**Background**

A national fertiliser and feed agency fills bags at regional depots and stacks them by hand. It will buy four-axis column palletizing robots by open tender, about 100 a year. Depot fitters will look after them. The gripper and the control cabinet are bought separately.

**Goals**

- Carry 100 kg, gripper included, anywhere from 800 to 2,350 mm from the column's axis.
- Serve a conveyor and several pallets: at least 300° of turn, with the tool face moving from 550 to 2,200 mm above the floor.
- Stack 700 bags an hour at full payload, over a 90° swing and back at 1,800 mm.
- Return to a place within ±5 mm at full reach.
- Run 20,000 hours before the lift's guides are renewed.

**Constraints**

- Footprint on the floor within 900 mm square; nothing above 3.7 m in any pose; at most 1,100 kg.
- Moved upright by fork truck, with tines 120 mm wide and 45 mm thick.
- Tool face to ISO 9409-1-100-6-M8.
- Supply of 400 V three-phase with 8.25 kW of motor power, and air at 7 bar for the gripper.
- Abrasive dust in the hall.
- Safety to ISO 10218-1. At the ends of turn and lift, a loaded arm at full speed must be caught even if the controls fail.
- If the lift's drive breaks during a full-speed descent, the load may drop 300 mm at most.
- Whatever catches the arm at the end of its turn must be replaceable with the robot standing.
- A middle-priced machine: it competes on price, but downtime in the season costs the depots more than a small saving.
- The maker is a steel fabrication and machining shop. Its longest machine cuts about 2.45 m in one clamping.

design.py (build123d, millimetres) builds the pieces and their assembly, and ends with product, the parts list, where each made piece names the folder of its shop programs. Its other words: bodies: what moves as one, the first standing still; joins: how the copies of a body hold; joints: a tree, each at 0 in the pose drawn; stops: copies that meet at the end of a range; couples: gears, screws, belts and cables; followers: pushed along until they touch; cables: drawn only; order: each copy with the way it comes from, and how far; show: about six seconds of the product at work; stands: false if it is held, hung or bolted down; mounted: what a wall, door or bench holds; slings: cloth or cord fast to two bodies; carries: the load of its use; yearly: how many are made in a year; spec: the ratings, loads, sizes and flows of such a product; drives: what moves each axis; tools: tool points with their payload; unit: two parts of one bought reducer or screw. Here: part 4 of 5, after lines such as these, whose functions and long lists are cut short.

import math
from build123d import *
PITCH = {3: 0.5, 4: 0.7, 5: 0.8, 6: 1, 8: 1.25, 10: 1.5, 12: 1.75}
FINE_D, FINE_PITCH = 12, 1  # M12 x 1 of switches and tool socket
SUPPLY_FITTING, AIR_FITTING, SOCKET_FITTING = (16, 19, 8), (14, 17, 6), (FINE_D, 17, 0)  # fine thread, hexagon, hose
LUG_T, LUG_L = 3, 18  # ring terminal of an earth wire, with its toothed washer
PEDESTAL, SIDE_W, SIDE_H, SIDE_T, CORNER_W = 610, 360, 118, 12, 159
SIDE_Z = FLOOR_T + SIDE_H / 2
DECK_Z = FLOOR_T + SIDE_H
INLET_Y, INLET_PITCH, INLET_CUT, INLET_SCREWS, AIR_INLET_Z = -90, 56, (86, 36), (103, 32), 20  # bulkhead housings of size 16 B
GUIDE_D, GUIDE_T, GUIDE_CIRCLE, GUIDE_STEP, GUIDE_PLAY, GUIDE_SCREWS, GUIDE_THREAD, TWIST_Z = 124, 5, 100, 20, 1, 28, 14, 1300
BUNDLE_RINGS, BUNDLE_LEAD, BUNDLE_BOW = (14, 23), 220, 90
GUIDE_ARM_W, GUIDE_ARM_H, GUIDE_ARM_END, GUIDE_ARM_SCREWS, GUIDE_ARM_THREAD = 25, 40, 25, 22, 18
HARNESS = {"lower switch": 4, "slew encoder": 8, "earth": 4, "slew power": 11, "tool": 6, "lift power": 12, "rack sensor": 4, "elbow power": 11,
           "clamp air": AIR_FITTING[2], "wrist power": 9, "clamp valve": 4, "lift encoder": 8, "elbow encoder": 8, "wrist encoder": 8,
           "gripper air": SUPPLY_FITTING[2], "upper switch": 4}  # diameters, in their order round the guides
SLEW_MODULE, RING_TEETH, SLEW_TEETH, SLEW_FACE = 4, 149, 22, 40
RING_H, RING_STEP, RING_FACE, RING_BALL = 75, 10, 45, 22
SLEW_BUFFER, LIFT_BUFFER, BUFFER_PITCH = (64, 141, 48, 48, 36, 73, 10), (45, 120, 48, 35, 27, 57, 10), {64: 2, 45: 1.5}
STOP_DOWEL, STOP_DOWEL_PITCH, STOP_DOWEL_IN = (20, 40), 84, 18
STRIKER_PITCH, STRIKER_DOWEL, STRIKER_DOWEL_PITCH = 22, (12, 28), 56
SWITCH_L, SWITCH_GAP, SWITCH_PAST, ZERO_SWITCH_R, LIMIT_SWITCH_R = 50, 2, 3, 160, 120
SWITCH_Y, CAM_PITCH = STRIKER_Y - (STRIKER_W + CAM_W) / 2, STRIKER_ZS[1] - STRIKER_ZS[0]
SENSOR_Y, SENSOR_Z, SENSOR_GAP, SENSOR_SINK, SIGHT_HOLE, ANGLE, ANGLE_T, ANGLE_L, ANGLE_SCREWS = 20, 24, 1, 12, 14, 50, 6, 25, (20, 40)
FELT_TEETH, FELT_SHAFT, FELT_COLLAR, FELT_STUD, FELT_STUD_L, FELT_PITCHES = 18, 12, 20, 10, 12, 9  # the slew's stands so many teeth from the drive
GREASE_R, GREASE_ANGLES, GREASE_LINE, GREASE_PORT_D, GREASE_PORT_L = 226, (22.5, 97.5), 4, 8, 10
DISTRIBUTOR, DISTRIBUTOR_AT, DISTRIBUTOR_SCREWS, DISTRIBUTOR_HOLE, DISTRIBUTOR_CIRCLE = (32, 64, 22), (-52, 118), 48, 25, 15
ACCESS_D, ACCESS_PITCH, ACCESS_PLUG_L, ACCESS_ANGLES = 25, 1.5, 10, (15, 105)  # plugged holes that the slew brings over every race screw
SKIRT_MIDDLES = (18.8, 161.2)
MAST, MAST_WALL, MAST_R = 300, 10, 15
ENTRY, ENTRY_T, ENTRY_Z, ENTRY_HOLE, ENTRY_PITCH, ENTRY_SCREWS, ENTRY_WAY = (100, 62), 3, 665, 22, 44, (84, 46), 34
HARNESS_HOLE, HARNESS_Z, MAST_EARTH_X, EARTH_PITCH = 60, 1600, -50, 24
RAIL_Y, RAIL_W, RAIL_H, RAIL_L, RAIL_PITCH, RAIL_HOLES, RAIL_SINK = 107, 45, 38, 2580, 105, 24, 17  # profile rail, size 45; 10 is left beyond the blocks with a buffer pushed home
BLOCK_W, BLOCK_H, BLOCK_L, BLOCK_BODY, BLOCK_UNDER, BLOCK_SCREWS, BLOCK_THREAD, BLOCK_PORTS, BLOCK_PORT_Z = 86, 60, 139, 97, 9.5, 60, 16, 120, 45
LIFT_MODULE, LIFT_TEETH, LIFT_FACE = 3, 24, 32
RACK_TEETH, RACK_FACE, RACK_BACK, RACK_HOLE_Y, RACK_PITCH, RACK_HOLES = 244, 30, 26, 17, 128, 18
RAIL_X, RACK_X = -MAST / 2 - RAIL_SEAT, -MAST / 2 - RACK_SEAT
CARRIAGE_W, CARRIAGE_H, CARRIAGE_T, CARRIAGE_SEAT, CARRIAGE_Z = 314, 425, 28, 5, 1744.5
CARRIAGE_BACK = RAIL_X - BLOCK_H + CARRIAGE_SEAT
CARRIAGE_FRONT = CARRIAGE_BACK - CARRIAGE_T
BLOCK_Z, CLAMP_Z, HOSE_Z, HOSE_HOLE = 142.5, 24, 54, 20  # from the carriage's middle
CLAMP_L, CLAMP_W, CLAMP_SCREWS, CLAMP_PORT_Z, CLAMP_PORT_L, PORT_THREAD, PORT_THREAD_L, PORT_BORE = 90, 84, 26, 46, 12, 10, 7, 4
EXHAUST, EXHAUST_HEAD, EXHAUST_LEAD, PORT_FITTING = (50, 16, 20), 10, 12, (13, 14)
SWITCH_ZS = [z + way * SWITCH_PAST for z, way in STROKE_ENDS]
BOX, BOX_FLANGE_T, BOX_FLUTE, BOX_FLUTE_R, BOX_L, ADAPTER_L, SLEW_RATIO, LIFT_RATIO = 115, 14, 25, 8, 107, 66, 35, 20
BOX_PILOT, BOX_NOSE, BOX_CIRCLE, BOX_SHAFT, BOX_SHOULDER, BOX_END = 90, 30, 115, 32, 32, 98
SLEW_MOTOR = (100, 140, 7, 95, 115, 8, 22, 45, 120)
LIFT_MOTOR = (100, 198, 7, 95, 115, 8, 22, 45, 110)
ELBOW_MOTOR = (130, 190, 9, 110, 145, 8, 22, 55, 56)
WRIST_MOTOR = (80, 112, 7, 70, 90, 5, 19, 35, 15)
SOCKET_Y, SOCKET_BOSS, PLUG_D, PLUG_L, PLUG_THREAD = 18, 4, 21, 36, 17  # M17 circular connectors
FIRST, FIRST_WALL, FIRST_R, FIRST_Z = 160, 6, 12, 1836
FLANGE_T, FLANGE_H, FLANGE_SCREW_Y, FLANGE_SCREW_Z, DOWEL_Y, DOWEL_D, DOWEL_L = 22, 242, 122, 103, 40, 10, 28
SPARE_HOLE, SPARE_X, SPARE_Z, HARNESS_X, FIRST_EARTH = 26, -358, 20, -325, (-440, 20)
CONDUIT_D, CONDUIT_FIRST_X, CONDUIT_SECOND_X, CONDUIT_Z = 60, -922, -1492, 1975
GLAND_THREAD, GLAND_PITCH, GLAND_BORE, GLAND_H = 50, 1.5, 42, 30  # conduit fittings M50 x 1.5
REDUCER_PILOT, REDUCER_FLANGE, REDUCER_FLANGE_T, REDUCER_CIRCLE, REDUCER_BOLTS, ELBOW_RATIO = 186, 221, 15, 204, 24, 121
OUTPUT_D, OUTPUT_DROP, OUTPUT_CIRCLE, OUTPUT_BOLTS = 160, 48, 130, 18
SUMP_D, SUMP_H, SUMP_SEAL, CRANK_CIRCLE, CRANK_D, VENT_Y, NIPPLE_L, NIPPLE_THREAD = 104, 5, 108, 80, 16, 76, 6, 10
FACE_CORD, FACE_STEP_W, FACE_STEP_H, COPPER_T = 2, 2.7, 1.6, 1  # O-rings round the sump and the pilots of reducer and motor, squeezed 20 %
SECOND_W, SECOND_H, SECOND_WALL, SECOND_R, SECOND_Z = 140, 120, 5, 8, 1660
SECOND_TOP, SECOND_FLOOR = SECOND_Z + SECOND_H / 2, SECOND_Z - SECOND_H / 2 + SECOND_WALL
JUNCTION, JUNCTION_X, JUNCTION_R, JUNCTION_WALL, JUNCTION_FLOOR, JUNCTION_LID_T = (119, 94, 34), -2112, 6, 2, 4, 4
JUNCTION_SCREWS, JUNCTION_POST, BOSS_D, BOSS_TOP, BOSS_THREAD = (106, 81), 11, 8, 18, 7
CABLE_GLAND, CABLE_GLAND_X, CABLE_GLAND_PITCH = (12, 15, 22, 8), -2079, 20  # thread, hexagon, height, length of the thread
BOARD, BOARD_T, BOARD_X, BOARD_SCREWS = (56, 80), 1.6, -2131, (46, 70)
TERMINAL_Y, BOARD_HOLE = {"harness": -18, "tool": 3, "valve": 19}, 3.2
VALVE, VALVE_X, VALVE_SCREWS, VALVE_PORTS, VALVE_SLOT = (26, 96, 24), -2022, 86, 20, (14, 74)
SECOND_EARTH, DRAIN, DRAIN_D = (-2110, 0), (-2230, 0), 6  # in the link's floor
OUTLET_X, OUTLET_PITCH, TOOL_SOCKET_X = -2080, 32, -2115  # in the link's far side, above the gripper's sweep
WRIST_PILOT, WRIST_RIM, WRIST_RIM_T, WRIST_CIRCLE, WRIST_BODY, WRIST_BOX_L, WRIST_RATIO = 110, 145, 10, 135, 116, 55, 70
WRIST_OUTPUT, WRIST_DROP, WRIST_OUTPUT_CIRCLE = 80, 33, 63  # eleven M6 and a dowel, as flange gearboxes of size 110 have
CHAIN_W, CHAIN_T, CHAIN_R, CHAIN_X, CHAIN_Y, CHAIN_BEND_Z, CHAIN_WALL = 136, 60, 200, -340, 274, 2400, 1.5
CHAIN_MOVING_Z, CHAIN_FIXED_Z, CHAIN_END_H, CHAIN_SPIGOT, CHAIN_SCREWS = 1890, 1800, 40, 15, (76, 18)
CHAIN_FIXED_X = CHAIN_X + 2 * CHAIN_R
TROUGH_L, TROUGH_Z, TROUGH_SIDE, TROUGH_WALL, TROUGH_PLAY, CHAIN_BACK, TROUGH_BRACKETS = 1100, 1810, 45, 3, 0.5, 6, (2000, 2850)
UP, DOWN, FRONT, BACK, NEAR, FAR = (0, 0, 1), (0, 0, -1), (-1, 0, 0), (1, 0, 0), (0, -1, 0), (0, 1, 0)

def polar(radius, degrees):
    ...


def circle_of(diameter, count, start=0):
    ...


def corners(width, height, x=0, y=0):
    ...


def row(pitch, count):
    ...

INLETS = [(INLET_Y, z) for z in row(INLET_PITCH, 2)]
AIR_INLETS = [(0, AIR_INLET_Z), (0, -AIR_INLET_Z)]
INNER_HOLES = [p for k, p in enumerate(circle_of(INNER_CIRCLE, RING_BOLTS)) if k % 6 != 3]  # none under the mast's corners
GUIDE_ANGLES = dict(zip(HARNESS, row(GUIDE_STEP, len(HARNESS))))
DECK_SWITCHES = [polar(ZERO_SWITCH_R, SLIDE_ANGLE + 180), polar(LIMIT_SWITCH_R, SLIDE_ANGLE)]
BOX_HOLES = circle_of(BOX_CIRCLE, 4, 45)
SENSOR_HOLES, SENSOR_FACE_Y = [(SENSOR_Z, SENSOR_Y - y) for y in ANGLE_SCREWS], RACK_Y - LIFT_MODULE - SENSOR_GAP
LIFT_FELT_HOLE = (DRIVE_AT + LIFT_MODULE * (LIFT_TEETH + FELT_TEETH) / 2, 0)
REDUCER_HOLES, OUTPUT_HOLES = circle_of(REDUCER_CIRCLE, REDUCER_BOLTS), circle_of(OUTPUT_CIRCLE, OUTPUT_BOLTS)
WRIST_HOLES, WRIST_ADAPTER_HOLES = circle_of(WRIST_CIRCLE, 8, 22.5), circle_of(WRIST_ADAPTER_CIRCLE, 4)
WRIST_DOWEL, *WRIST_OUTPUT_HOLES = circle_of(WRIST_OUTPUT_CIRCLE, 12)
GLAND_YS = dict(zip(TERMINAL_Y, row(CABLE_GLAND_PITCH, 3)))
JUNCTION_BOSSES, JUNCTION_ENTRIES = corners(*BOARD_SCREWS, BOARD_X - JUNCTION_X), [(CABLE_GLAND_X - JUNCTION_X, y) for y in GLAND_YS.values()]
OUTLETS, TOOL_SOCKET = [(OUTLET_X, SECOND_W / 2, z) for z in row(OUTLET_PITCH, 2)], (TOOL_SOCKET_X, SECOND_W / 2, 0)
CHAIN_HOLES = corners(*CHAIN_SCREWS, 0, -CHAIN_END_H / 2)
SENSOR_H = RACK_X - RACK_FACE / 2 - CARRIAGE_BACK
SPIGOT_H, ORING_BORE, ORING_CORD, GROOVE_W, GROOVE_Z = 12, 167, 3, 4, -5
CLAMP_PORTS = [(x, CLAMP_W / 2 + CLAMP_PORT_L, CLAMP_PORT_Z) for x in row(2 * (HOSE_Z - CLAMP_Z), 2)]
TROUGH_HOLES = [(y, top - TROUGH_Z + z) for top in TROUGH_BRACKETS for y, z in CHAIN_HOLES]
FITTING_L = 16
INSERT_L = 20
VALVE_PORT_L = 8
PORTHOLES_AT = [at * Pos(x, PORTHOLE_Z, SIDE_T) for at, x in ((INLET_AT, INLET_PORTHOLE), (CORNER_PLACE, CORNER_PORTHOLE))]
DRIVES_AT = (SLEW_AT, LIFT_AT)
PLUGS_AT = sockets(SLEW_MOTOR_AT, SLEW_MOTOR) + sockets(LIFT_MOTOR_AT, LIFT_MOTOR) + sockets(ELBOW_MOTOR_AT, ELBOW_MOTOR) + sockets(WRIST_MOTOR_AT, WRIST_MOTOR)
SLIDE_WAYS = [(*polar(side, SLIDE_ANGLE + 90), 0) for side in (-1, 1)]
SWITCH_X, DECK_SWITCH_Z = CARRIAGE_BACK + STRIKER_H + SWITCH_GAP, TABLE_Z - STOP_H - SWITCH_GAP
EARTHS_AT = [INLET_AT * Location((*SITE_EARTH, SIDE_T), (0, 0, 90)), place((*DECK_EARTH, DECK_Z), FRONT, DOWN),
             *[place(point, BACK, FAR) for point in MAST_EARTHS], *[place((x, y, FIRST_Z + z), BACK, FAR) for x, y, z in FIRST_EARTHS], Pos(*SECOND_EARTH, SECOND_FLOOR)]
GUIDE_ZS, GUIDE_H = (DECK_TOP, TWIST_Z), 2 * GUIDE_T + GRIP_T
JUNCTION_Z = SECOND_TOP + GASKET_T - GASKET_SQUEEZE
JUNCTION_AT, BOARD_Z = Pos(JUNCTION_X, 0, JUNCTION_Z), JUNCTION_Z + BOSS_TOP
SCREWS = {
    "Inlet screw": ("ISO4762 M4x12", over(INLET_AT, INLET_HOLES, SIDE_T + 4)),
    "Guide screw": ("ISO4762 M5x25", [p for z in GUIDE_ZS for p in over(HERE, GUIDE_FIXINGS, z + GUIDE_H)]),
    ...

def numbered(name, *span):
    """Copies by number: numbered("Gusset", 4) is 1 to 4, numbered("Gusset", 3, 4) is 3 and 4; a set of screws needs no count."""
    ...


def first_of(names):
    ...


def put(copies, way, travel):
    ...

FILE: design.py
def drive_in(name, *span):
    """The steps for a set of screws: those that point the same way go in together."""
    standard, places = SCREWS[name]
    ways = {}
    for copy in numbered(name, *span):
        ways.setdefault(tuple(round(v, 4) for v in Plane(places[int(copy.rpartition("-")[2]) - 1]).z_dir), []).append(copy)
    return [put(copies, way, int(standard.rpartition("x")[2]) + 20) for way, copies in ways.items()]


def put_round(copies, *moves):
    """A way in that turns a corner, told from the place outward."""
    return {"put": copies, "path": [[round(v * length, 2) for v in way] for way, length in moves]}


def one_by_one(copies, ways, travel):
    return [put(copy, way, travel) for copy, way in zip(copies, ways)]


def made(names, material, finish):
    return {name: {"folder": name.lower().replace(" ", "_"), "material": material, "finish": finish} for name in names.split(", ")}


def bought(name, finish, material, grams, threads=()):
    return {"bought": name, "finish": finish, "material": material, "grams": grams, **({"threads": list(threads)} if threads else {})}


def thread(d, start, end, male=False, pitch=None):
    return {"male": male, "d": d, "pitch": pitch or PITCH[d], "from": list(start), "to": list(end)}


def tapped(d, points, z, depth):
    """Threads along z; a negative depth goes down."""
    return [thread(d, (x, y, z), (x, y, z + depth)) for x, y in points]


def servo(axis, motor, rating, grams):
    frame, _, _, _, circle, d, _, _, at = motor
    name = f"AC servo motor, frame {frame}, 400 V {rating}, 24 V holding brake, multi-turn absolute safety encoder, thermal protector, IP65"
    threads = tapped(d, circle_of(circle, 4, 45), 0, 14) + [thread(PLUG_THREAD, (frame / 2 + SOCKET_BOSS, y, at), (frame / 2 + SOCKET_BOSS + 8, y, at), True, 1) for y in (-SOCKET_Y, SOCKET_Y)]
    return {f"{axis} stator": bought(name, GREY, "aluminium", 0.72 * grams, threads), f"{axis} rotor": bought(name, "steel", "steel", 0.28 * grams)}


def gearbox(axis, ratio):
    name = f"planetary gearbox 115, {ratio}:1, shaft 32, with motor adapter, 330 N m peak"
    return {f"{axis} gearbox case": bought(name, "#eee27a paint", "steel", 4400, tapped(10, BOX_HOLES, 0, BOX_FLANGE_T)),
            f"{axis} gearbox adapter": bought(name, BLACK, "aluminium", 1000),
            f"{axis} gearbox output": bought(name, "steel", "steel", 2200, tapped(12, [(0, 0)], -BOX_END, 28)),
            f"{axis} gearbox input": bought(name, "steel", "steel", 900)}


def absorber(axis, sizes, joules, grams):
    d, length, stroke, *_, nut_h = sizes
    pitch = BUFFER_PITCH[d]
    name = f"hydraulic safety shock absorber M{d} x {pitch} with return spring, stroke {stroke}, {joules} J"
    return {f"{axis} buffer": bought(name, "blackened steel", "steel", 0.75 * grams, [thread(d, (0, 0, 0), (0, 0, -length), True, pitch)]),
            f"{axis} buffer rod": bought(name, "steel", "steel", 0.25 * grams),
            f"{axis} buffer nut": bought(f"slotted lock nut M{d} x {pitch}", "blackened steel", "steel", 75, [thread(d, (0, 0, 0), (0, 0, nut_h), False, pitch)])}


def felt(axis, module, grams):
    name = f"felt lubricating pinion, module {module} x {FELT_TEETH}, on its hollow axle M{FELT_STUD}"
    return {f"{axis} felt pinion": bought(name, "#b9a98a felt", "felt", grams),
            f"{axis} felt axle": bought(name, "zinc steel", "steel", 90, [thread(FELT_STUD, (0, 0, 0), (0, 0, -FELT_STUD_L), True)])}


def fitting_thread(d):
    return [thread(d, (0, 0, 0), (0, 0, -FITTING_L), True, FINE_PITCH)]


def rod_slide(name, on, at, stroke, **more):
    """An absorber's rod, which the return spring in its body holds out."""
    return {"name": name, "type": "slide", "on": on, "moves": name, "at": list(at.position), "axis": [round(-v, 6) for v in Plane(at).z_dir], "range": [0, stroke], **more}


def plugs(k):
    return [f"Power plug-{k}", f"Encoder plug-{k}"]


def welds(copies, *others):
    return [[copy, other, "weld"] for copy in copies for other in others]


def hinge(name, on, moves, at, axis=UP, **more):
    return {"name": name, "type": "hinge", "on": on, "moves": moves, "at": list(at), "axis": list(axis), **more}


def geared_drive(axis, k, out):
    """Motor, gearbox, plate and pinion, put together on the bench; out points from the pinion to the motor."""
    back, four, frame = [-v for v in out], (4 * k - 3, 4 * k), Plane(DRIVES_AT[k - 1])
    sideways = [(frame.x_dir * x + frame.y_dir * y).normalized() for x, y in BOX_HOLES]  # the driver follows through the flange's holes
    return {"group": f"{axis.lower()} drive", "steps": [
        {"put": [f"{axis} gearbox {part}-1" for part in ("case", "adapter", "output", "input")]},
        put([f"{axis} stator-1", f"{axis} rotor-1"], out, 70),
        *[put_round([copy], (back, 40), (side, 50)) for copy, side in zip(numbered("Motor screw", *four), sideways)],
        put(f"{axis} plate-1", back, 120), *drive_in("Gearbox screw", *four),
        put(f"Key-{k}", FAR, 20), put(f"{axis} pinion-1", back, 90),  # warmed to 160 C, and drawn home by a stud in the shaft's end
        put(f"End plate-{k}", back, 20), *drive_in("Pinion screw", k, k)]}


def lift_stop(k, out):
    """An absorber is set in its block on the bench; out points toward the carriage."""
    return [{"group": f"lift stop {k}", "steps": [{"put": [f"Bumper block-{k}"]}, put([f"Lift buffer-{k}", f"Lift buffer rod-{k}"], out, 125), put(f"Lift buffer nut-{k}", out, 100)]},
            put_round([f"@lift stop {k}"], (out, 35), (FRONT, 100)), *drive_in("Bumper screw", 4 * k - 3, 4 * k)]


WHITE, GREY, DARK, BLACK = "white paint", "#80868c paint", "#4b4e53 paint", "black paint"
S235, S355 = "mild steel S235", "structural steel S355"
SLEWING = "sealed four-point slewing bearing, raceway 486, outer teeth module 4 x 149"
REDUCER = "cycloidal reducer size 125N, 121:1, 1225 N m, with lip seal and main bearings for 3430 N m of tilt, 6860 N m for a moment"
WRIST_BOX = "planetary gearbox 110 with flange output on tapered rollers, 70:1, 350 N m peak"
CHAIN = "enclosed energy chain 60 x 136, R200, with guide trough and end brackets with cable combs and steel thread inserts"
BELLOWS = "U-shaped way cover bellows of coated cloth with cuffs, 314 x 79, 52 folds 25 deep, 73 to 2235 long"
SWITCH_THREAD = [thread(FINE_D, (0, 0, 0), (0, 0, -SWITCH_L), True, FINE_PITCH)]
PLUG_NUT = [thread(PLUG_THREAD, (0, 0, 0), (0, 0, 8), False, 1)]
BLOCK_THREADS, CLAMP_THREADS = (tapped(10, corners(pitch, pitch), BLOCK_H, -BLOCK_THREAD) for pitch in (BLOCK_SCREWS, CLAMP_SCREWS))
PORT_STUD = [thread(PORT_THREAD, (0, 0, 0), (0, 0, -PORT_THREAD_L), True, FINE_PITCH)]
JUNCTION_NAME = "junction box 119 x 94 x 34 with clear lid, board bosses and three M12 entries, IP67"
JUNCTION_THREADS = tapped(3, JUNCTION_BOSSES, BOSS_TOP, -BOSS_THREAD) + [thread(CABLE_GLAND[0], (*at, 0), (*at, JUNCTION_FLOOR), False, GLAND_PITCH) for at in JUNCTION_ENTRIES]
PORT_THREADS = [thread(PORT_THREAD, (x, y, z), (x, y - PORT_THREAD_L - 2, z), False, FINE_PITCH) for x, y, z in CLAMP_PORTS]

PIECES = {
    **made("Floor plate, Pedestal side, Inlet side, Hatch side, Pedestal corner, Porthole corner, Pedestal deck", S235, DARK),
    **made("Stop bracket", S355, DARK),
    **made("Turntable, Gusset, Head plate, Eye pad, Rail pad, Rack pad, Cover shelf, Chain bracket", S235, WHITE),
    **made("Link flange, Top rib, Side rib, Chain arm, Hub fin, Wrist fin", S235, WHITE),
    **made("Mast, Loop pad, Bumper pad, First tube, Second tube, Elbow housing, Elbow hub, Wrist cup", S355, WHITE),
    **made("Round skirt, Drive skirt, Pinion guard, Mast hatch, Hub cover", "steel DC01", WHITE),
    **made("Cap, Entry plate", S235, GREY),
    **made("Pedestal hatch, Porthole cover, Link lid, Hat cover", "steel DC01", DARK),
    **made("Fork loop", S355, "#5d636a paint"),
    **made("Carriage plate", S355, BLACK),
    **made("Slew plate, Lift plate, Jack block, Stop block, Stop keeper, Bumper block, Striker block, End plate, Tool flange", "steel C45", "blackened steel"),
    **made("Stop slide", "wear steel 450 HB", "blackened steel"),
    **made("Side cover", "galvanised steel DX51D", "zinc steel"),
    **made("Cover frame, Guide arm, Sensor bracket, Limit cam", S235, "zinc steel"),
    **made("Slew pinion, Lift pinion", "case-hardening steel 16MnCr5", "steel"),
    **made("Elbow adapter, Wrist adapter", "aluminium 6061-T6", "black anodised aluminium"),
    **made("Cable guide", "acetal (POM)", "black plastic"),
    **made("Cable clamp", "rubber NBR", "black rubber"),
    **made("Link gasket", "rubber EPDM", "black rubber"),
    **made("Terminal board", "FR4", "black plastic"),
    **servo("Slew", SLEW_MOTOR, "2.3 kW, wound for 6000 rpm, 4.9 N m standing and 3.7 N m at full speed, brake 8 N m", 5200),
    **servo("Lift", LIFT_MOTOR, "3.7 kW, wound for 6000 rpm, 8 N m standing and 5.9 N m at full speed, brake 8 N m", 6800),
    **servo("Elbow", ELBOW_MOTOR, "1.5 kW 7.2 N m", 9000),
    **servo("Wrist", WRIST_MOTOR, "0.75 kW 2.4 N m", 2900),
    "Fixed race": bought(SLEWING, "steel", "steel", 43000),
    "Turning race": bought(SLEWING, "steel", "steel", 34000, tapped(12, INNER_HOLES, RING_H, -30)),
    **gearbox("Slew", SLEW_RATIO),
    **gearbox("Lift", LIFT_RATIO),
    "Reducer case": bought(REDUCER, "blackened steel", "steel", 4400),
    "Reducer output": bought(REDUCER, "steel", "steel", 9000, tapped(10, OUTPUT_HOLES, -OUTPUT_DROP, 19)),
    "Reducer input": bought(REDUCER, "steel", "steel", 500),
    "Wrist case": bought(WRIST_BOX, "blackened steel", "steel", 3400, tapped(5, WRIST_ADAPTER_HOLES, WRIST_BOX_L, -14)),
    "Wrist output": bought(WRIST_BOX, "steel", "steel", 2000, tapped(6, WRIST_OUTPUT_HOLES, -WRIST_DROP, 12)),
    "Wrist input": bought(WRIST_BOX, "steel", "steel", 250),
    "Rail": bought(f"profile rail HGR45, {RAIL_L} long, hardened and ground", "steel", "steel", 26860),
    "Ball block": bought("linear guide ball block HGL45CA with wipers, 104 kN", "steel", "steel", 2300, BLOCK_THREADS),
    "Rail clamp": bought("rail clamp for size 45, spring applied within 30 ms, released by air at 4.5 bar, 4 kN", "steel", "steel", 2600, CLAMP_THREADS + PORT_THREADS),
    "Exhaust valve": bought("3/2 solenoid dump valve on a banjo screw M10 x 1, venting without current, with silencer, push-in 6, 24 V 2 W, 8 ms, 10 bar", "black plastic", "aluminium", 70, PORT_STUD),
    "Clamp fitting": bought("push-in air fitting M10 x 1 with sealing ring, for 6 mm hose, 10 bar", "nickel", "brass", 12, PORT_STUD),
    "Port plug": bought("screw plug DIN 908 M10 x 1 with sealing ring", "zinc steel", "steel", 7, PORT_STUD),

    "Rack": bought(f"gear rack module 3, cut to {RACK_TEETH} teeth from a 3 m length, C45, hardened and ground", "steel", "steel", 13500),
    "Key": bought("parallel key DIN 6885 A 10 x 8 x 56", "steel", "steel", 34),
    **absorber("Slew", SLEW_BUFFER, 6000, 2900),
    **absorber("Lift", LIFT_BUFFER, 2350, 1300),
    **felt("Slew", SLEW_MODULE, 60),
    **felt("Lift", LIFT_MODULE, 25),
    "Grease distributor": bought(f"progressive grease distributor, five outlets for {GREASE_LINE} mm lines", "zinc steel", "steel", 300, tapped(6, [(0, 0)], DISTRIBUTOR[2], -NIPPLE_THREAD)),
    "Access plug": bought(f"blanking plug M{ACCESS_D} x {ACCESS_PITCH}", "white plastic", "PA6", 6, [thread(ACCESS_D, (0, 0, 0), (0, 0, -ACCESS_PLUG_L), True, ACCESS_PITCH)]),
    "Proximity switch": bought("inductive proximity switch M12, 24 V PNP, 4 mm", "nickel", "brass", 25, SWITCH_THREAD),
    "Rack sensor": bought("gear tooth sensor M12 for module 3, two channels in quadrature, 24 V 20 mA", "nickel", "brass", 30, SWITCH_THREAD),
    "Lower way cover": bought(BELLOWS, GREY, "cloth", 1600),
    "Upper way cover": bought(BELLOWS, GREY, "cloth", 1600),
    "Fixed chain run": bought(CHAIN, "#80868c plastic", "PA6", 1450),
    "Chain bend": bought(CHAIN, "#80868c plastic", "PA6", 1500),
    "Moving chain run": bought(CHAIN, "#80868c plastic", "PA6", 1250),
    "Chain end": bought(CHAIN, GREY, "aluminium", 250, [thread(6, (-CHAIN_T / 2, y, z), (CHAIN_BACK - CHAIN_T / 2, y, z)) for y, z in CHAIN_HOLES]),
    "Chain trough": bought(CHAIN, "aluminium", "aluminium", 3350, [thread(6, (0, y, z), (-CHAIN_BACK, y, z)) for y, z in TROUGH_HOLES]),
    "Power inlet": bought("heavy-duty connector 16 B, keyed, 32 poles + PE, 500 V 16 A", "grey paint", "aluminium", 260),
    "Signal inlet": bought("heavy-duty connector 16 B, keyed, 72 poles + PE, 250 V 10 A", "grey paint", "aluminium", 250),
    "Power plug": bought("keyed servo power plug M17, 5 poles + PE, 630 V 20 A", "black plastic", "zinc", 45, PLUG_NUT),
    "Encoder plug": bought("keyed servo signal plug M17, 17 poles, shielded, 60 V 3.6 A", "black plastic", "zinc", 45, PLUG_NUT),
    "Earth lug": bought("ring terminal M5 for 4 mm2, with toothed washer", "tin", "copper", 3),
    "Supply fitting": bought("push-in bulkhead air fitting M16 x 1 for 8 mm hose, 10 bar", "nickel", "brass", 35, fitting_thread(SUPPLY_FITTING[0])),
    "Air fitting": bought("push-in bulkhead air fitting M14 x 1 for 6 mm hose, 10 bar", "nickel", "brass", 25, fitting_thread(AIR_FITTING[0])),
    "Tool socket": bought("keyed panel socket M12, 4 poles, 24 V 4 A", "nickel", "brass", 25, fitting_thread(FINE_D)),
    "Gripper valve": bought("5/2 solenoid valve with spring return and silencers, ported from below, 24 V 1.5 W, 8 bar, IP65", "black plastic", "aluminium", 130),
    "Junction box": bought(JUNCTION_NAME, "grey plastic", "PC", 95, JUNCTION_THREADS),
    "Junction lid": bought(JUNCTION_NAME, "clear", "PC", 50),
    "Cable gland": {"bought": f"GLAND M{CABLE_GLAND[0]}"},
    "Power grommet": bought("strain relief grommet 22, gripping a cable of 11", "black rubber", "rubber", 3),
    "Encoder grommet": bought("strain relief grommet 22, gripping a cable of 8", "black rubber", "rubber", 3),
    "Mast grommet": bought("cable grommet 60 x 54 for a 10 mm wall", "black rubber", "rubber", 12),
    "Link grommet": bought("cable grommet 60 x 54 for a 6 mm wall", "black rubber", "rubber", 10),
    "Conduit fitting": bought("swivelling conduit fitting M50 x 1.5", "#80868c plastic", "PA6", 70, [thread(GLAND_THREAD, (0, 0, 0), (0, 0, -10), True, GLAND_PITCH)]),
    "Grease nipple": bought("grease nipple DIN 71412 A, M6 x 1", "zinc steel", "steel", 3, [thread(6, (0, 0, 0), (0, 0, -NIPPLE_L), True)]),
    "Adapter seal": {"bought": f"ORING {ORING_BORE}x{ORING_CORD}", "material": "rubber NBR"},
    "Reducer seal": {"bought": f"ORING {REDUCER_PILOT}x{FACE_CORD}", "material": "rubber NBR"},
    "Motor seal": {"bought": f"ORING {ELBOW_MOTOR[3]}x{FACE_CORD}", "material": "rubber NBR"},
    "Sump seal": {"bought": f"ORING {SUMP_SEAL}x{FACE_CORD}", "material": "rubber NBR"},
    "Copper ring": bought("copper sealing ring DIN 7603 A 8 x 14 x 1", "copper", "copper", 1),
    "Flange dowel": {"bought": f"ISO2338 {DOWEL_D}x{DOWEL_L}"},
    "Stop dowel": {"bought": f"ISO2338 {STOP_DOWEL[0]}x{STOP_DOWEL[1]}"},
    "Striker dowel": {"bought": f"ISO2338 {STRIKER_DOWEL[0]}x{STRIKER_DOWEL[1]}"},
    "Tool dowel": {"bought": "ISO2338 6x14"},
    "Jack nut": {"bought": "ISO4035 M8"},
    "Switch nut": {"bought": "ISO4035 M12x1"},
    **{name: {"bought": standard} for name, (standard, _) in SCREWS.items()},
}

BODIES = {
    "base": first_of("Floor plate"),
    "mast": first_of("Turning race, Turntable, Drive skirt, Pinion guard, Mast, Head plate, Cap, Eye pad, Entry plate, Power grommet, Encoder grommet, Mast grommet, "
                     "Rack, Cover shelf, Chain trough, Lower way cover, Fixed chain run, Slew plate, Slew gearbox case, Slew gearbox adapter, Slew stator, "
                     "Stop block, Guide arm, Slew felt axle, Rail pad, Rack pad")
    + plugs(1)
    + [c for name, *span in (("Round skirt", 2), ("Gusset", 4), ("Loop pad", 4), ("Fork loop", 4), ("Rail", 2),
                             ("Stop dowel", 2), ("Stop screw",), ("Mast hatch", 2),
                             ("Bumper pad", 2), ("Bumper block", 2), ("Bumper screw",), ("Lift buffer", 2), ("Lift buffer nut", 2), ("Proximity switch", 3, 4), ("Switch nut", 3, 4),
                             ("Cable guide", 3, 4), ("Cable clamp", 2, 2), ("Guide screw", 3, 4), ("Guide arm screw",), ("Access plug", 2), ("Grease nipple", 3, 5),
                             ("Earth lug", 3, 4), ("Earth screw", 3, 4), ("Hatch screw", 5, 12), ("Cover frame", 3, 3), ("Frame screw", 5, 6), ("Cuff screw", 3), ("Cuff screw", 10, 12),
                             ("Chain end", 2, 2), ("Chain screw", 5, 16), ("Chain bracket", 3), ("Motor screw", 4), ("Gearbox screw", 4), ("Table screw",), ("Skirt screw",),
                             ("Rail screw",), ("Rack screw",), ("Loop screw",), ("Entry screw",), ("Cap screw",), ("Slew plate screw",)) for c in numbered(name, *span)],
    "stop slide": ["Stop slide-1"],
    "near rod": ["Slew buffer rod-1"],
    "far rod": ["Slew buffer rod-2"],
    "lower rod": ["Lift buffer rod-1"],
    "upper rod": ["Lift buffer rod-2"],
    "slew felt": ["Slew felt pinion-1"],
    "lift felt": ["Lift felt pinion-1"],
    "slew pinion": first_of("Slew pinion, Slew gearbox output, Key, End plate, Pinion screw"),
    "slew rotor": first_of("Slew rotor, Slew gearbox input"),
    "first link": first_of("Carriage plate, Jack block, Lift plate, Lift gearbox case, Lift gearbox adapter, Lift stator, Link flange, First tube, Link lid, Link grommet, "
                           "Conduit fitting, Upper way cover, Moving chain run, Chain arm, Chain end, Elbow housing, Reducer case, Reducer seal, Elbow adapter, Adapter seal, "
                           "Motor seal, Elbow stator, Exhaust valve, Port plug, Limit cam, Sensor bracket, Rack sensor, Lift felt axle, Grease distributor")
    + plugs(2) + plugs(3)
    + [c for name, *span in (("Ball block", 4), ("Rail clamp", 2), ("Side cover", 2), ("Jack nut", 2), ("Flange dowel", 2), ("Grease nipple", 1), ("Copper ring", 4),
                             ("Clamp fitting", 2), ("Striker dowel", 4), ("Cam screw",),
                             ("Top rib", 4), ("Side rib", 4), ("Striker block", 2), ("Striker screw",), ("Earth lug", 5, 6), ("Earth screw", 5, 6),
                             ("Switch nut", 5, 5), ("Sensor screw",), ("Grease nipple", 6, 6), ("Distributor screw",), ("Cuff screw", 4, 9),
                             ("Cover frame", 2), ("Frame screw", 4), ("Chain screw", 4), ("Motor screw", 5, 8), ("Gearbox screw", 5, 8), ("Block screw",),
                             ("Lift plate screw",), ("Jack screw",), ("Side screw",), ("Flange screw",), ("Lid screw",), ("Reducer screw",), ("Elbow motor screw",),
                             ("Elbow adapter screw",)) for c in numbered(name, *span)],
    "chain bend": ["Chain bend-1"],
    "lift pinion": ["Lift pinion-1", "Lift gearbox output-1", "Key-2", "End plate-2", "Pinion screw-2"],
    "lift rotor": first_of("Lift rotor, Lift gearbox input"),
    "elbow rotor": first_of("Elbow rotor, Reducer input"),
    "second link": first_of("Reducer output, Elbow hub, Hub cover, Sump seal, Second tube, Link gasket, Hat cover, Junction box, Junction lid, Terminal board, "
                            "Gripper valve, Tool socket, Wrist cup, Wrist case, Wrist adapter, Wrist stator")
    + plugs(4)
    + [c for name, *span in (("Hub fin", 4), ("Wrist fin", 4), ("Cable gland", 3), ("Air fitting", 2, 3), ("Conduit fitting", 2, 2), ("Earth lug", 7, 7), ("Earth screw", 7, 7),
                             ("Hub screw",), ("Hub cover screw",), ("Wrist gearbox screw",), ("Wrist motor screw",), ("Wrist adapter screw",), ("Hat screw",),
                             ("Grease nipple", 2, 2), ("Board screw",), ("Junction screw",), ("Valve screw",)) for c in numbered(name, *span)],
    "wrist rotor": first_of("Wrist rotor, Wrist input"),
    "tool": first_of("Wrist output, Tool flange, Tool dowel") + numbered("Tool flange screw"),
}

PEDESTAL_WALLS = first_of("Inlet side, Hatch side, Porthole corner") + numbered("Pedestal side", 2) + numbered("Pedestal corner", 3)
# All welds are MAG fillets; the mast's long pads are welded along both edges, and the stop brackets all round.
# Each weldment is stress relieved at 580 C, then has its seats and pilots cut from one datum, and is painted before anything is screwed to it.
JOINS = [
    *welds(PEDESTAL_WALLS, "Floor plate-1", "Pedestal deck-1"),
    *welds(numbered("Stop bracket", 2), "Pedestal deck-1"),
    ["Pinion guard-1", "Drive skirt-1", "weld"],
    *welds(numbered("Gusset", 4), "Mast-1", "Turntable-1"),
    *welds(first_of("Turntable, Head plate, Eye pad, Cover shelf, Rail pad, Rack pad") + numbered("Chain bracket", 3) + numbered("Loop pad", 4)
           + numbered("Bumper pad", 2), "Mast-1"),
    *welds(first_of("Link flange, Elbow housing, Chain arm"), "First tube-1"),
    *welds(numbered("Top rib", 4) + numbered("Side rib", 4), "First tube-1", "Link flange-1"),
    *welds(first_of("Elbow hub, Wrist cup"), "Second tube-1"),
    *welds(numbered("Hub fin", 4), "Second tube-1", "Elbow hub-1"),
    *welds(numbered("Wrist fin", 4), "Second tube-1", "Wrist cup-1"),
    *[[dowel, "Carriage plate-1", "press"] for dowel in numbered("Flange dowel", 2) + numbered("Striker dowel", 4)], ["Tool dowel-1", "Wrist output-1", "press"],
    *[[dowel, "Turntable-1", "press"] for dowel in numbered("Stop dowel", 2)],
    *[[f"{axis} pinion-1", f"{axis} gearbox output-1", "press"] for axis in ("Slew", "Lift")],
    *[[grommet, "Entry plate-1", "snap"] for grommet in first_of("Power grommet, Encoder grommet")],
    ["Mast grommet-1", "Mast-1", "snap"], ["Link grommet-1", "First tube-1", "snap"],
]

SIDES, FLOATING_SCREWS = [NEAR, NEAR, FAR, FAR], numbered("Block screw")[8:]
ORDER = [
    {"put": ["Floor plate-1"]},
    *one_by_one(PEDESTAL_WALLS, [UP] * 8, 130),
    {"group": "deck", "steps": [{"put": ["Pedestal deck-1"]}, put(numbered("Stop bracket", 2), DOWN, 30)]}, put("@deck", UP, 140),
    # The painted pedestal lies on its side while the stop slide and the earth lug go in from below.
    put("Stop slide-1", DOWN, 210), put(numbered("Stop keeper", 2) + ["Earth lug-2"], DOWN, 150), *drive_in("Keeper screw"),
    put(first_of("Power inlet, Signal inlet, Supply fitting, Air fitting, Earth lug"), BACK, 40), *drive_in("Inlet screw"), *drive_in("Earth screw", 2),
    put(["Cable guide-1"] + numbered("Proximity switch", 2), UP, 60), put("Cable clamp-1", UP, 20), put("Cable guide-2", UP, 20), *drive_in("Guide screw", 2),
    put(numbered("Switch nut", 2), UP, 30),
    put(first_of("Fixed race, Turning race"), UP, 80), *drive_in("Race screw"),
    {"group": "mast", "steps": [
        {"put": ["Turntable-1"]}, put("Mast-1", UP, 40), *one_by_one(numbered("Gusset", 4), [(0, y, 1) for _, y, _ in SIDES], 60),
        put("Head plate-1", UP, 30), put(first_of("Rail pad, Rack pad"), FRONT, 40), put(numbered("Bumper pad", 2) + ["Cover shelf-1"], FRONT, 110),
        put(numbered("Loop pad", 2) + ["Eye pad-1"], NEAR, 30), put(numbered("Loop pad", 3, 4) + numbered("Chain bracket", 3), FAR, 30),
        put(numbered("Stop dowel", 2), DOWN, 30), put("Stop block-1", DOWN, 30), *drive_in("Stop screw"), put(first_of("Slew felt axle, Slew felt pinion"), DOWN, 30),
        {"group": "upper guide", "steps": [
            {"put": ["Guide arm-1"]}, *one_by_one(["Cable guide-3", "Cable clamp-2", "Cable guide-4"], [UP] * 3, 20), *drive_in("Guide screw", 3, 4)]},
        put("@upper guide", BACK, 320), *drive_in("Guide arm screw")]},
    put("@mast", UP, 100),
    *[put_round(numbered("Table screw", k, k), (UP, 100), ((*polar(1, 90 * round(math.degrees(math.atan2(y, x)) / 90)), 0), 200)) for k, (x, y) in enumerate(INNER_HOLES, 1)],
    put(numbered("Access plug", 2) + numbered("Grease nipple", 3, 5), UP, 20),
    geared_drive("Slew", 1, UP), put("@slew drive", UP, 130), *drive_in("Slew plate screw"),
    put(numbered("Rail", 2) + ["Rack-1"], FRONT, 50), *drive_in("Rail screw"), *drive_in("Rack screw"),
    put(numbered("Proximity switch", 3, 4), FRONT, 70), put(numbered("Switch nut", 3, 4), FRONT, 40), *lift_stop(1, UP),
    {"group": "carriage", "steps": [
        {"put": ["Carriage plate-1"]}, put(numbered("Striker dowel", 4), BACK, 30), put(numbered("Striker block", 2) + ["Sensor bracket-1"], BACK, 30),
        *drive_in("Striker screw"), *drive_in("Sensor screw", 1), put("Limit cam-1", NEAR, 120), *drive_in("Cam screw"),
        put_round(["Rack sensor-1"], (NEAR, 20), (BACK, 80)), put_round(["Switch nut-5"], (FAR, 20), (BACK, 80)),
        {"group": "near clamp", "steps": [{"put": ["Rail clamp-1"]}, put(first_of("Exhaust valve, Clamp fitting"), FAR, 20)]},
        {"group": "far clamp", "steps": [{"put": ["Rail clamp-2"]}, put(["Clamp fitting-2", "Port plug-1"], NEAR, 20)]},
        # The near blocks are clamped against the datum shoulder and screwed tight. The far blocks and the clamps hang on one loose screw each.
        put(numbered("Ball block", 2), NEAR, 110), *drive_in("Block screw", 8),
        put("@near clamp", NEAR, 130), put(numbered("Ball block", 3, 4), BACK, 30), put("@far clamp", BACK, 30), put(FLOATING_SCREWS[::4], FRONT, 45),
        put(first_of("Lift felt axle, Lift felt pinion"), BACK, 30),
        put(numbered("Flange dowel", 2) + first_of("Jack block, Grease distributor"), FRONT, 40), *drive_in("Lift plate screw", 5, 6),
        *drive_in("Distributor screw"), put("Grease nipple-6", FRONT, 20)]},  # the grease lines and the clamps' hose go on now
    put("@carriage", UP, 1520),  # with shop air on the clamps
    # The carriage is run over its stroke, so that the far blocks settle on their rail, and the clamps are shut once to centre them. Then these are
    # screwed tight, and the sensor is set on a 1 mm feeler through the sight hole.
    put([copy for copy in FLOATING_SCREWS if copy not in FLOATING_SCREWS[::4]], FRONT, 45), *drive_in("Sensor screw", 2, 2),
    *lift_stop(2, DOWN),
    geared_drive("Lift", 2, FRONT), put("@lift drive", FRONT, 120), *drive_in("Lift plate screw", 4), *drive_in("Jack screw"), put(numbered("Jack nut", 2), NEAR, 40),
    {"group": "first link", "steps": [
        {"put": ["First tube-1"]}, put("Link flange-1", BACK, 30), put("Elbow housing-1", FRONT, 60),
        put(numbered("Top rib", 2), (-1, 0, 1), 60), put(numbered("Top rib", 3, 4), (-1, 0, -1), 60),
        put(numbered("Side rib", 2), (-1, -1, 0), 70), put(numbered("Side rib", 3, 4), (-1, 1, 0), 70), put("Chain arm-1", FAR, 90),
        put(["Link grommet-1"] + numbered("Earth lug", 5, 6), FAR, 20), *drive_in("Earth screw", 5, 6), put("Conduit fitting-1", UP, 20),
        put("Reducer seal-1", DOWN, 20), put(first_of("Reducer case, Reducer output, Reducer input"), DOWN, 90), *drive_in("Reducer screw"),
        {"group": "elbow motor", "steps": [
            {"put": first_of("Elbow stator, Elbow rotor")}, put("Motor seal-1", DOWN, 70), put("Elbow adapter-1", DOWN, 70),
            put(numbered("Copper ring", 4), DOWN, 20), *drive_in("Elbow motor screw"),
            put("Adapter seal-1", DOWN, 20), put("Grease nipple-1", UP, 20)]},
        put("@elbow motor", UP, 170), *drive_in("Elbow adapter screw")]},
    put("@first link", FRONT, 40), *[put_round(numbered("Flange screw")[k::2], (FRONT, 50), (side, 260)) for k, side in enumerate((NEAR, FAR))],
    {"group": "second link", "steps": [
        {"put": ["Second tube-1"]}, put("Elbow hub-1", BACK, 60), put("Wrist cup-1", FRONT, 60),
        put(numbered("Hub fin", 2), (-1, -1, 0), 60), put(numbered("Hub fin", 3, 4), (-1, 1, 0), 60),
        put(numbered("Wrist fin", 2), (1, 1, 0), 60), put(numbered("Wrist fin", 3, 4), (1, -1, 0), 60),
        put(first_of("Wrist case, Wrist output, Wrist input"), UP, 160), *drive_in("Wrist gearbox screw"),
        {"group": "wrist motor", "steps": [{"put": first_of("Wrist stator, Wrist rotor")}, put("Wrist adapter-1", DOWN, 50), *drive_in("Wrist motor screw")]},
        put("@wrist motor", UP, 100), *drive_in("Wrist adapter screw"),
        put("Tool dowel-1", DOWN, 20), put("Tool flange-1", DOWN, 30), *drive_in("Tool flange screw"),
        put(numbered("Air fitting", 2, 3) + ["Tool socket-1"], FAR, 30),
        put(first_of("Link gasket, Sump seal") + ["Conduit fitting-2"], UP, 50), put("Earth lug-7", UP, 130), *drive_in("Earth screw", 7, 7),
        put("Gripper valve-1", UP, 30), *drive_in("Valve screw"), put("Grease nipple-2", DOWN, 90)]},
    put("@second link", DOWN, 80), *drive_in("Hub screw"), put("Hub cover-1", DOWN, 20), *drive_in("Hub cover screw"),
    put(["Mast grommet-1"] + numbered("Earth lug", 3, 4), FAR, 30), *drive_in("Earth screw", 3, 4),
    put(first_of("Chain trough, Fixed chain run, Chain bend, Moving chain run") + numbered("Chain end", 2), FAR, 150), *drive_in("Chain screw"),
    put("Entry plate-1", NEAR, 20), *drive_in("Entry screw"), put(first_of("Power grommet, Encoder grommet"), NEAR, 20),
    # The cables are made up on the bench and drawn in now, one by one, from the motors down. Through the mast's two hand holes each is pressed
    # into its slots from the rim; its crimped contacts click into the inlets' inserts, which are drawn out for that.
    put_round(plugs(1), (FAR, 20), (BACK, 250)), put(plugs(2), FAR, 20), put_round(plugs(3), (BACK, 85), (UP, 120)), put_round(plugs(4), (BACK, 195), (UP, 80)),
    {"group": "junction box", "steps": [{"put": ["Junction box-1"]}, put(numbered("Cable gland", 3), DOWN, 20), put("Terminal board-1", UP, 20), *drive_in("Board screw")]},
    put("@junction box", UP, 40), put("Junction lid-1", UP, 20), *drive_in("Junction screw"),
    # The slew's absorbers screw in through the portholes with the robot standing, and are changed the same way.
    *one_by_one([[f"Slew buffer-{k}", f"Slew buffer rod-{k}"] for k in (1, 2)], SLIDE_WAYS, 340), *one_by_one(numbered("Slew buffer nut", 2), SLIDE_WAYS, 220),
    *one_by_one(numbered("Porthole cover", 2), [Plane(at).z_dir for at in PORTHOLES_AT], 20),
    put("Pedestal hatch-1", FAR, 20), put(numbered("Mast hatch", 2), BACK, 20), *drive_in("Hatch screw"),
    put(first_of("Link lid, Hat cover, Cap"), UP, 50), *drive_in("Lid screw"), *drive_in("Hat screw"), *drive_in("Cap screw"),
    put(numbered("Cover frame", 3), FRONT, 110), *drive_in("Frame screw"),
    put(first_of("Lower way cover, Upper way cover"), FRONT, 110), *drive_in("Cuff screw"),
    put("Side cover-1", NEAR, 40), put("Side cover-2", FAR, 40), *drive_in("Side screw"),
    {"group": "drive skirt", "steps": [{"put": ["Drive skirt-1"]}, put("Pinion guard-1", DOWN, 20)]},
    put("@drive skirt", NEAR, 170), *one_by_one(numbered("Round skirt", 2), [(*polar(1, a), 0) for a in SKIRT_MIDDLES], 260), *drive_in("Skirt screw"),
    put(numbered("Fork loop", 2), NEAR, 30), put(numbered("Fork loop", 3, 4), FAR, 30), *drive_in("Loop screw"),
]


# ---------------------------------------------------------------- harness
# The cabinet is left out; its cables end at the two inlets and the two air fittings on the pedestal's back.
#   400 V from four servo drives, through the power inlet (16 A a pole). Each cable has three phases, PE and a 24 V brake pair:
#     slew 2.3 kW, 6.7 A, 14 A peak, 4 x 1.5 mm2;  lift 3.7 kW, 11 A, 24 A peak, 4 x 2.5 mm2, on two poles a phase;
#     elbow 1.5 kW, 4.5 A, 14 A peak, 4 x 1.5 mm2;  wrist 0.75 kW, 2.4 A, 7 A peak, 4 x 0.75 mm2.
#     Slew and lift are wound for 0.73 N m an ampere: 265 V of back-EMF at 6000 rpm.
#     Each drive has its breaker and its overload trip in the cabinet; each motor's thermal protector is read through its encoder cable.
#   Earth: a PE core to each motor. The site's earth goes to lug 1 on the pedestal, and wires of 4 mm2 bridge slew, lift and elbow from lug to lug.
#   24 V, 3 A for the four brakes, each from its drive's brake output.
#   5 V, 0.2 A for each encoder, from its drive, through the signal inlet and a shielded cable of its own.
#   24 V, 1 A from a fused output of the safety controller, through the signal inlet: slew zero and limit switches, two lift limit switches, the rack
#     sensor, and the tool cable to the terminal board in its sealed box, which feeds the gripper valve (65 mA) and the tool socket (two switches).
#   24 V, 85 mA from a safe output of the safety controller, through the signal inlet, to the dump valve on the near rail clamp.
#   Air at 6 to 7 bar: one hose to the gripper valve and on to the two outlets; one from the cabinet's safety valve to the dump valve, through the near
#     clamp and a link hose to the far clamp, whose spare port is plugged. Without current the gripper valve's spring holds the gripper shut.
#   Stop buttons and gate give a stop of category 1 (SS1). The drives brake into a 10 kW resistor, or on their own regenerated power if the mains
#     fail; at standstill, or after 1.3 s at most, torque goes off (STO), the brakes drop and the clamps are vented. The gate stays locked until all
#     axes stand. The brakes hold the arm: the lift's (4.4 kN) and the clamps (8 kN) against the loaded arm's 3 kN.
#   Every axis has safety-rated limits of position and speed (SLP, SLS; ISO 10218-1, 5.12.3) from its safety encoder, which begin that stop early
#     enough to end within the range. The elbow needs 13 degrees for it, and its links would meet only 15 degrees past its range.
#   The speed limit counts slew and elbow together: the slew's speed and 0.4 of the elbow's add up to 150 deg/s at most (102 deg/s of slew with the
#     elbow at its 120). That keeps the loaded arm under 2320 N m s about the mast and 3150 J, so the worst stop takes 1.1 s and 80 degrees.
#   The limit switches stand behind those limits. One that trips cuts the torque at once (category 0) and drops the brakes, and the absorber takes
#     what is left. While it stays tripped, the safety controller lets that axis move only back toward its range, at creep speed (SDI).
#   The safety controller counts the rack's teeth with the sensor on the carriage, four edges a tooth, and compares them with the lift's encoder. If they
#     differ by 5 mm, shaft or pinion has let go, and it opens the dump valve: the clamps grip 0.08 s after the break. The 307 kg then stop within
#     0.05 m from rest, and within 0.23 m from a descent at 1100 mm/s. They bring 550 J at most, so the lower buffer never bottoms.
def via(body, *points):
    return [[body, [round(v, 1) for v in point], list(way)] for point, way in points]


def cable(d, finish, *legs):
    return {"d": d, "finish": finish, "through": [point for leg in legs for point in leg]}


def plug_end(k):
    """Where a cable enters motor plug k, and its direction."""
    plug = Plane(PLUGS_AT[k - 1])
    return tuple(plug.origin + plug.z_dir * PLUG_L), tuple(round(-v) for v in plug.z_dir)


INLET_X = PEDESTAL / 2 - INSERT_L
power_pole = lambda k: (INLET_X, INLET_Y + row(18, 4)[k], SIDE_Z + INLETS[0][1])
signal_pole = lambda k: (INLET_X, INLET_Y + row(12, 6)[k % 6], SIDE_Z + INLETS[1][1] + row(16, 2)[k // 6])
air_pole = lambda k: (PEDESTAL / 2 - FITTING_L, 0, SIDE_Z + AIR_INLETS[k][1])
slot = lambda name: polar(GUIDE_CIRCLE / 2, GUIDE_ANGLES[name])


def through_guides(name):
    """Up through the guide on the deck, in to the loose bundle on the axis, round its bow and out to the guide in the mast. The bow turns with the mast."""
    (x, y), (low, high) = polar(BUNDLE_RINGS[list(HARNESS).index(name) % 2], GUIDE_ANGLES[name]), GUIDE_ZS
    start, end = low + GUIDE_H, high - GUIDE_ARM_H
    base = [(*slot(name), low), (*slot(name), start), (x, y, start + BUNDLE_LEAD)]
    mast = [(x, y + BUNDLE_BOW, (start + end) / 2), (x, y, end - BUNDLE_LEAD), (*slot(name), end), (*slot(name), high), (*slot(name), high + GUIDE_H)]
    return via("base", *[(point, UP) for point in base]) + via("mast", *[(point, UP) for point in mast])


def from_inlet(name, finish, start, *legs):
    (x, y), run = slot(name), (start[2] + SIDE_Z) / 2
    return cable(HARNESS[name], finish, via("base", (start, FRONT), ((x + 55, y, run), FRONT), ((x, y, run + 55), UP)), through_guides(name), *legs)


LANES, EARTH_LANE, SENSOR_LANE, VALVE_LANE = [CHAIN_Y + y for y in row(10.5, 12)], 9, 10, 11  # side by side in the chain
BUNDLE = [(x, -z) for z in row(14, 3) for x in row(14, 3)] + [(-22, 0), (22, 0), (0, 22)]  # the same cables in a grommet


def out_of_mast(lane):
    out_x, out_z = CHAIN_FIXED_X + BUNDLE[lane][0], HARNESS_Z + BUNDLE[lane][1]
    return via("mast", ((out_x, MAST / 2 - 90, out_z - 70), UP), ((out_x, MAST / 2 - 20, out_z), FAR), ((out_x, MAST / 2 + 10, out_z), FAR))


def over_chain(lane):
    """Each cable is tied to the combs of both chain ends."""
    y = LANES[lane]
    return (via("mast", ((CHAIN_FIXED_X, y, HARNESS_Z + BUNDLE[lane][1] + min(y - MAST / 2 - 10, 110)), UP), ((CHAIN_FIXED_X, y, CHAIN_FIXED_Z), UP))
            + via("chain bend", ((CHAIN_FIXED_X, y, CHAIN_BEND_Z), UP), ((CHAIN_X + CHAIN_R, y, CHAIN_BEND_Z + CHAIN_R), FRONT), ((CHAIN_X, y, CHAIN_BEND_Z), DOWN))
            + via("first link", ((CHAIN_X, y, CHAIN_MOVING_Z), DOWN)))


def through_chain(lane):
    return out_of_mast(lane) + over_chain(lane)


def into_link(lane):
    """From the chain's end through the grommet in the first link's side; the earth wire starts beside the grommet."""
    x, z, y = HARNESS_X + BUNDLE[lane][0], FIRST_Z + BUNDLE[lane][1], LANES[lane]
    drop = via("first link", ((CHAIN_X, y, CHAIN_MOVING_Z - 25), DOWN), ((CHAIN_X, y - 50, CHAIN_MOVING_Z - 75), NEAR)) if lane != EARTH_LANE else []
    return drop + via("first link", ((x, FIRST / 2 + 10, z), NEAR), ((x, FIRST / 2 - 15, z), NEAR)), x, z


def at_lug(body, k, way):
    """An earth wire leaves (1) or enters (-1) lug k."""
    lug = Plane(EARTHS_AT[k - 1])
    return via(body, (tuple(lug.from_local_coords((LUG_L, 0, LUG_T))), [round(way * v) for v in lug.x_dir]))


def to_lift_motor(lane, plug):
    (x, y, z), way = plug_end(plug)
    return via("first link", ((CHAIN_X, LANES[lane], FIRST_Z - 70), DOWN), ((x + 80, y + 90, z), FRONT), ((x, y + 10, z), way), ((x, y, z), way))


def to_elbow_motor(lane, plug):
    leg, x, z = into_link(lane)
    (end_x, end_y, end_z), way = plug_end(plug)
    return leg + via("first link", ((x - 55, 10, z), FRONT), ((CONDUIT_FIRST_X + 60, 2.5 * end_y, end_z - 30), FRONT), ((end_x + 40, end_y, end_z), way), ((end_x, end_y, end_z), way))


CONDUIT_R = (CONDUIT_FIRST_X - CONDUIT_SECOND_X) / 2


def arch(out, y):
    """Through the conduit, out from its middle line."""
    def on_arch(angle):
        (x, z), (along_x, along_z) = polar(CONDUIT_R + out, angle), polar(1, angle + 90)
        return (CONDUIT_FIRST_X - CONDUIT_R + x, y, CONDUIT_Z + z), (round(along_x, 3), 0, round(along_z, 3))

    return (via("first link", ((CONDUIT_FIRST_X + out, y, FIRST_Z + FIRST / 2 + GLAND_H), UP), on_arch(0), on_arch(55))
            + via("second link", on_arch(125), on_arch(180), ((CONDUIT_SECOND_X - out, y, SECOND_TOP + GLAND_H), DOWN)))


def to_second_link(lane, out, y):
    leg, x, z = into_link(lane)
    return (leg + via("first link", ((x - 55, y, z), FRONT), ((CONDUIT_FIRST_X + out + 55, y, FIRST_Z + out), FRONT), ((CONDUIT_FIRST_X + out, y, FIRST_Z + out + 55), UP))
            + arch(out, y) + via("second link", ((CONDUIT_SECOND_X - out, y, SECOND_TOP - 15), DOWN), ((CONDUIT_SECOND_X - out - 50, y, SECOND_Z - 5 + out), FRONT)))


def to_wrist_motor(plug):
    (x, y, z), way = plug_end(plug)
    return via("second link", ((VALVE_X + 30, 2.5 * y, z), FRONT), ((CABLE_GLAND_X - 20, 2.5 * y, z), FRONT), ((x + 30, y, z), way), ((x, y, z), way))


def down_again(name, x, y):
    """Over the upper guide's rim, and down beside it at x, y."""
    start_x, start_y = slot(name)
    span = math.hypot(x - start_x, y - start_y)
    way = (round((x - start_x) / span, 3), round((y - start_y) / span, 3), 0)
    return via("mast", (((start_x + x) / 2, (start_y + y) / 2, TWIST_Z + GUIDE_H + span / 2), way), ((x, y, TWIST_Z + GUIDE_H), DOWN))


def to_slew_motor(name, plug):
    (x, y, z), into = plug_end(plug)
    hole_x = math.copysign(ENTRY_PITCH / 2, x)
    return down_again(name, 3 * hole_x, 35 - MAST / 2) + via(
        "mast", ((hole_x, 65 - MAST / 2, ENTRY_Z + 50), DOWN), ((hole_x, 15 - MAST / 2, ENTRY_Z), NEAR), ((hole_x, -MAST / 2 - 8, ENTRY_Z), NEAR),
        (((hole_x + x) / 2, (y - MAST / 2 - 8) / 2, (ENTRY_Z + z) / 2), DOWN), ((x, y, z), into))


CLAMP_PORT_X, CLAMP_PORT_Y, CLAMP_HOSE_Z = RAIL_X - CLAMP_PORT_Z, RAIL_Y - CLAMP_PORTS[0][1], CARRIAGE_Z + HOSE_Z
LINK_HOSE_Z = 2 * CLAMP_Z - HOSE_Z


def through_carriage(lane, y, z=CLAMP_HOSE_Z):
    leg, x, _ = into_link(lane)
    return leg + via("first link", ((x, y + 28, z + 16), (0, -0.8, -0.6)), ((x + 28, y, z), BACK), ((CLAMP_PORT_X - 20, y, z), BACK))


def to_clamp(lane):
    return through_carriage(lane, -3) + via("first link", ((CLAMP_PORT_X, -23, CLAMP_HOSE_Z), NEAR), ((CLAMP_PORT_X, EXHAUST[2] - CLAMP_PORT_Y, CLAMP_HOSE_Z), NEAR))


def to_exhaust_valve():
    z = CLAMP_HOSE_Z - EXHAUST_LEAD
    return through_carriage(VALVE_LANE, 1, CLAMP_HOSE_Z - 6) + via("first link", ((CLAMP_PORT_X + 2, -21, z), NEAR), ((CLAMP_PORT_X + 2, EXHAUST[2] - CLAMP_PORT_Y, z), NEAR))


def to_rack_sensor():
    x, y, z, bend = CARRIAGE_BACK + SENSOR_H, SENSOR_FACE_Y - SWITCH_L, CARRIAGE_Z + SENSOR_Z, (HOSE_Z - SENSOR_Z) / 2
    return through_carriage(SENSOR_LANE, 5) + via(
        "first link", ((x - 20, 5, CLAMP_HOSE_Z), BACK), ((x, y, CLAMP_HOSE_Z), NEAR), ((x, y - bend, z + bend), DOWN), ((x, y, z), FAR))


def to_lift_switch(name, z):
    """The lower switch is reached from above, the upper one from below."""
    x = SWITCH_X + SWITCH_L
    start = down_again(name, x + 30, SWITCH_Y - 20) + via("mast", ((x + 30, SWITCH_Y, z + 30), DOWN)) if z < TWIST_Z else via("mast", ((x + 30, SWITCH_Y, z - 30), UP))
    return start + via("mast", ((x, SWITCH_Y, z), FRONT))


def to_deck_switch(pole, x, y):
    z = DECK_SWITCH_Z - SWITCH_L
    return cable(4, SIGNAL, via("base", (signal_pole(pole), FRONT), ((x + 90, (y + INLET_Y) / 2, SIDE_Z - 20), FRONT), ((x, y, z - 20), UP), ((x, y, z), UP)))


def through_gland(name):
    """From a header of the terminal board down through its gland into the link."""
    y = GLAND_YS[name]
    return [((TERMINAL_X, TERMINAL_Y[name], TERMINAL_Z), BACK), ((CABLE_GLAND_X, y, JUNCTION_Z + CABLE_GLAND[3]), DOWN), ((CABLE_GLAND_X, y, JUNCTION_Z - CABLE_GLAND[2]), DOWN)]


def backward(points):
    return [(point, [-v for v in way]) for point, way in points[::-1]]


def grease_line(outlet, *points):
    """From an outlet of the distributor along the carriage's back; the points' heights count from the carriage's middle."""
    up, across = (at + off for at, off in zip(DISTRIBUTOR_AT, polar(DISTRIBUTOR_CIRCLE / 2, 72 * outlet)))
    start = [((CARRIAGE_FRONT, across, up), BACK), ((CARRIAGE_BACK - CARRIAGE_SEAT, across, up), BACK), ((GREASE_X, across - 15, up), NEAR)]
    return cable(GREASE_LINE, GREASE, via("first link", *[((x, y, CARRIAGE_Z + z), way) for (x, y, z), way in start + list(points)]))


def block_port(side, end):
    return (GREASE_X, side * GREASE_Y, end * GREASE_Z), (0, side, 0)


GREASE_X, GREASE_Y, GREASE_Z = RAIL_X - BLOCK_PORT_Z, RAIL_Y - BLOCK_W / 2 + 1 - GREASE_PORT_L, BLOCK_Z - BLOCK_PORTS / 2
LINE_Y, CROSS_Z = GREASE_Y - 15, LIFT_FELT_HOLE[0] + 15  # the lines run beside the ports, and cross over above the felt pinion's axle
POWER, FEEDBACK, SIGNAL, AIR, EARTH, GREASE = "orange plastic", "green plastic", "black rubber", "blue plastic", "#a4c424 plastic", "white plastic"
TERMINAL_X, TERMINAL_Z = BOARD_X + BOARD[0] / 2, BOARD_Z + BOARD_T + 5
PORT_Z, (OUT_PORT, SUPPLY_PORT, BACK_PORT, COIL_PLUG) = JUNCTION_Z - VALVE_PORT_L, row(VALVE_PORTS, 4)
OUTLET_Y = SECOND_W / 2 - FITTING_L
CABLES = [
    cable(CONDUIT_D, "#80868c plastic", arch(0, 0)),
    from_inlet("slew power", SIGNAL, power_pole(0), to_slew_motor("slew power", 1)),
    from_inlet("slew encoder", SIGNAL, signal_pole(0), to_slew_motor("slew encoder", 2)),
    from_inlet("lift power", POWER, power_pole(1), through_chain(8), to_lift_motor(8, 3)),
    from_inlet("lift encoder", FEEDBACK, signal_pole(1), through_chain(7), to_lift_motor(7, 4)),

    from_inlet("elbow power", POWER, power_pole(2), through_chain(6), to_elbow_motor(6, 5)),
    from_inlet("elbow encoder", FEEDBACK, signal_pole(2), through_chain(2), to_elbow_motor(2, 6)),
    from_inlet("wrist power", POWER, power_pole(3), through_chain(5), to_second_link(5, 7, -7), to_wrist_motor(7)),
    from_inlet("wrist encoder", FEEDBACK, signal_pole(3), through_chain(1), to_second_link(1, 7, 7), to_wrist_motor(8)),
    from_inlet("tool", SIGNAL, signal_pole(4), through_chain(0), to_second_link(0, -7, -7),
               via("second link", ((CABLE_GLAND_X + 35, GLAND_YS["harness"], SECOND_Z), FRONT), *backward(through_gland("harness")))),
    from_inlet("gripper air", AIR, air_pole(0), through_chain(3), to_second_link(3, -7, 7),
               via("second link", ((VALVE_X + 40, SUPPLY_PORT, PORT_Z - 40), FRONT), ((VALVE_X, SUPPLY_PORT, PORT_Z), UP))),
    from_inlet("clamp air", AIR, air_pole(1), through_chain(4), to_clamp(4)),
    cable(AIR_FITTING[2], AIR, via("first link", *[((CLAMP_PORT_X, y, CARRIAGE_Z + LINK_HOSE_Z), FAR) for y in row(2 * (CLAMP_PORT_Y - 2), 2)])),  # from clamp to clamp, in their fittings
    from_inlet("clamp valve", SIGNAL, signal_pole(10), through_chain(VALVE_LANE), to_exhaust_valve()),
    cable(HARNESS["earth"], EARTH, at_lug("base", 2, 1), via("base", ((2, -80, DECK_Z - 24), (-0.4, 0.9, 0)), ((*slot("earth"), DECK_Z), UP)), through_guides("earth"),
          out_of_mast(EARTH_LANE), via("mast", ((CHAIN_FIXED_X - 44, MAST / 2 + 28, HARNESS_Z - 3), FRONT)), at_lug("mast", 3, -1)),
    cable(HARNESS["earth"], EARTH, at_lug("mast", 4, 1), over_chain(EARTH_LANE),
          via("first link", ((CHAIN_X, LANES[EARTH_LANE], CHAIN_MOVING_Z - 25), DOWN), ((CHAIN_X - 10, 180, FIRST_Z + 5), NEAR)), at_lug("first link", 6, -1)),
    cable(HARNESS["earth"], EARTH, at_lug("first link", 5, 1), via("first link", ((HARNESS_X - 45, FIRST / 2 + 30, FIRST_Z + 5), BACK)), to_second_link(EARTH_LANE, 0, 0),
          via("second link", ((SECOND_EARTH[0] + 120, 0, SECOND_FLOOR + 10), FRONT)), at_lug("second link", 7, -1)),
    from_inlet("lower switch", SIGNAL, signal_pole(5), to_lift_switch("lower switch", SWITCH_ZS[0])),
    from_inlet("upper switch", SIGNAL, signal_pole(6), to_lift_switch("upper switch", SWITCH_ZS[1])),
    from_inlet("rack sensor", SIGNAL, signal_pole(7), through_chain(SENSOR_LANE), to_rack_sensor()),
    *[to_deck_switch(pole, *at) for pole, at in zip((8, 9), DECK_SWITCHES)],
    *[cable(AIR_FITTING[2], AIR, via("second link", ((VALVE_X, y, PORT_Z), DOWN), ((VALVE_X - 30, y, SECOND_Z + z), FRONT), ((x, y + 28, SECOND_Z + z), FAR), ((x, OUTLET_Y, SECOND_Z + z), FAR)))
      for y, (x, _, z) in zip((OUT_PORT, BACK_PORT), OUTLETS)],
    cable(4, SIGNAL, via("second link", *through_gland("tool"), ((TOOL_SOCKET_X, 30, SECOND_Z), FAR), ((TOOL_SOCKET_X, OUTLET_Y, SECOND_Z), FAR))),
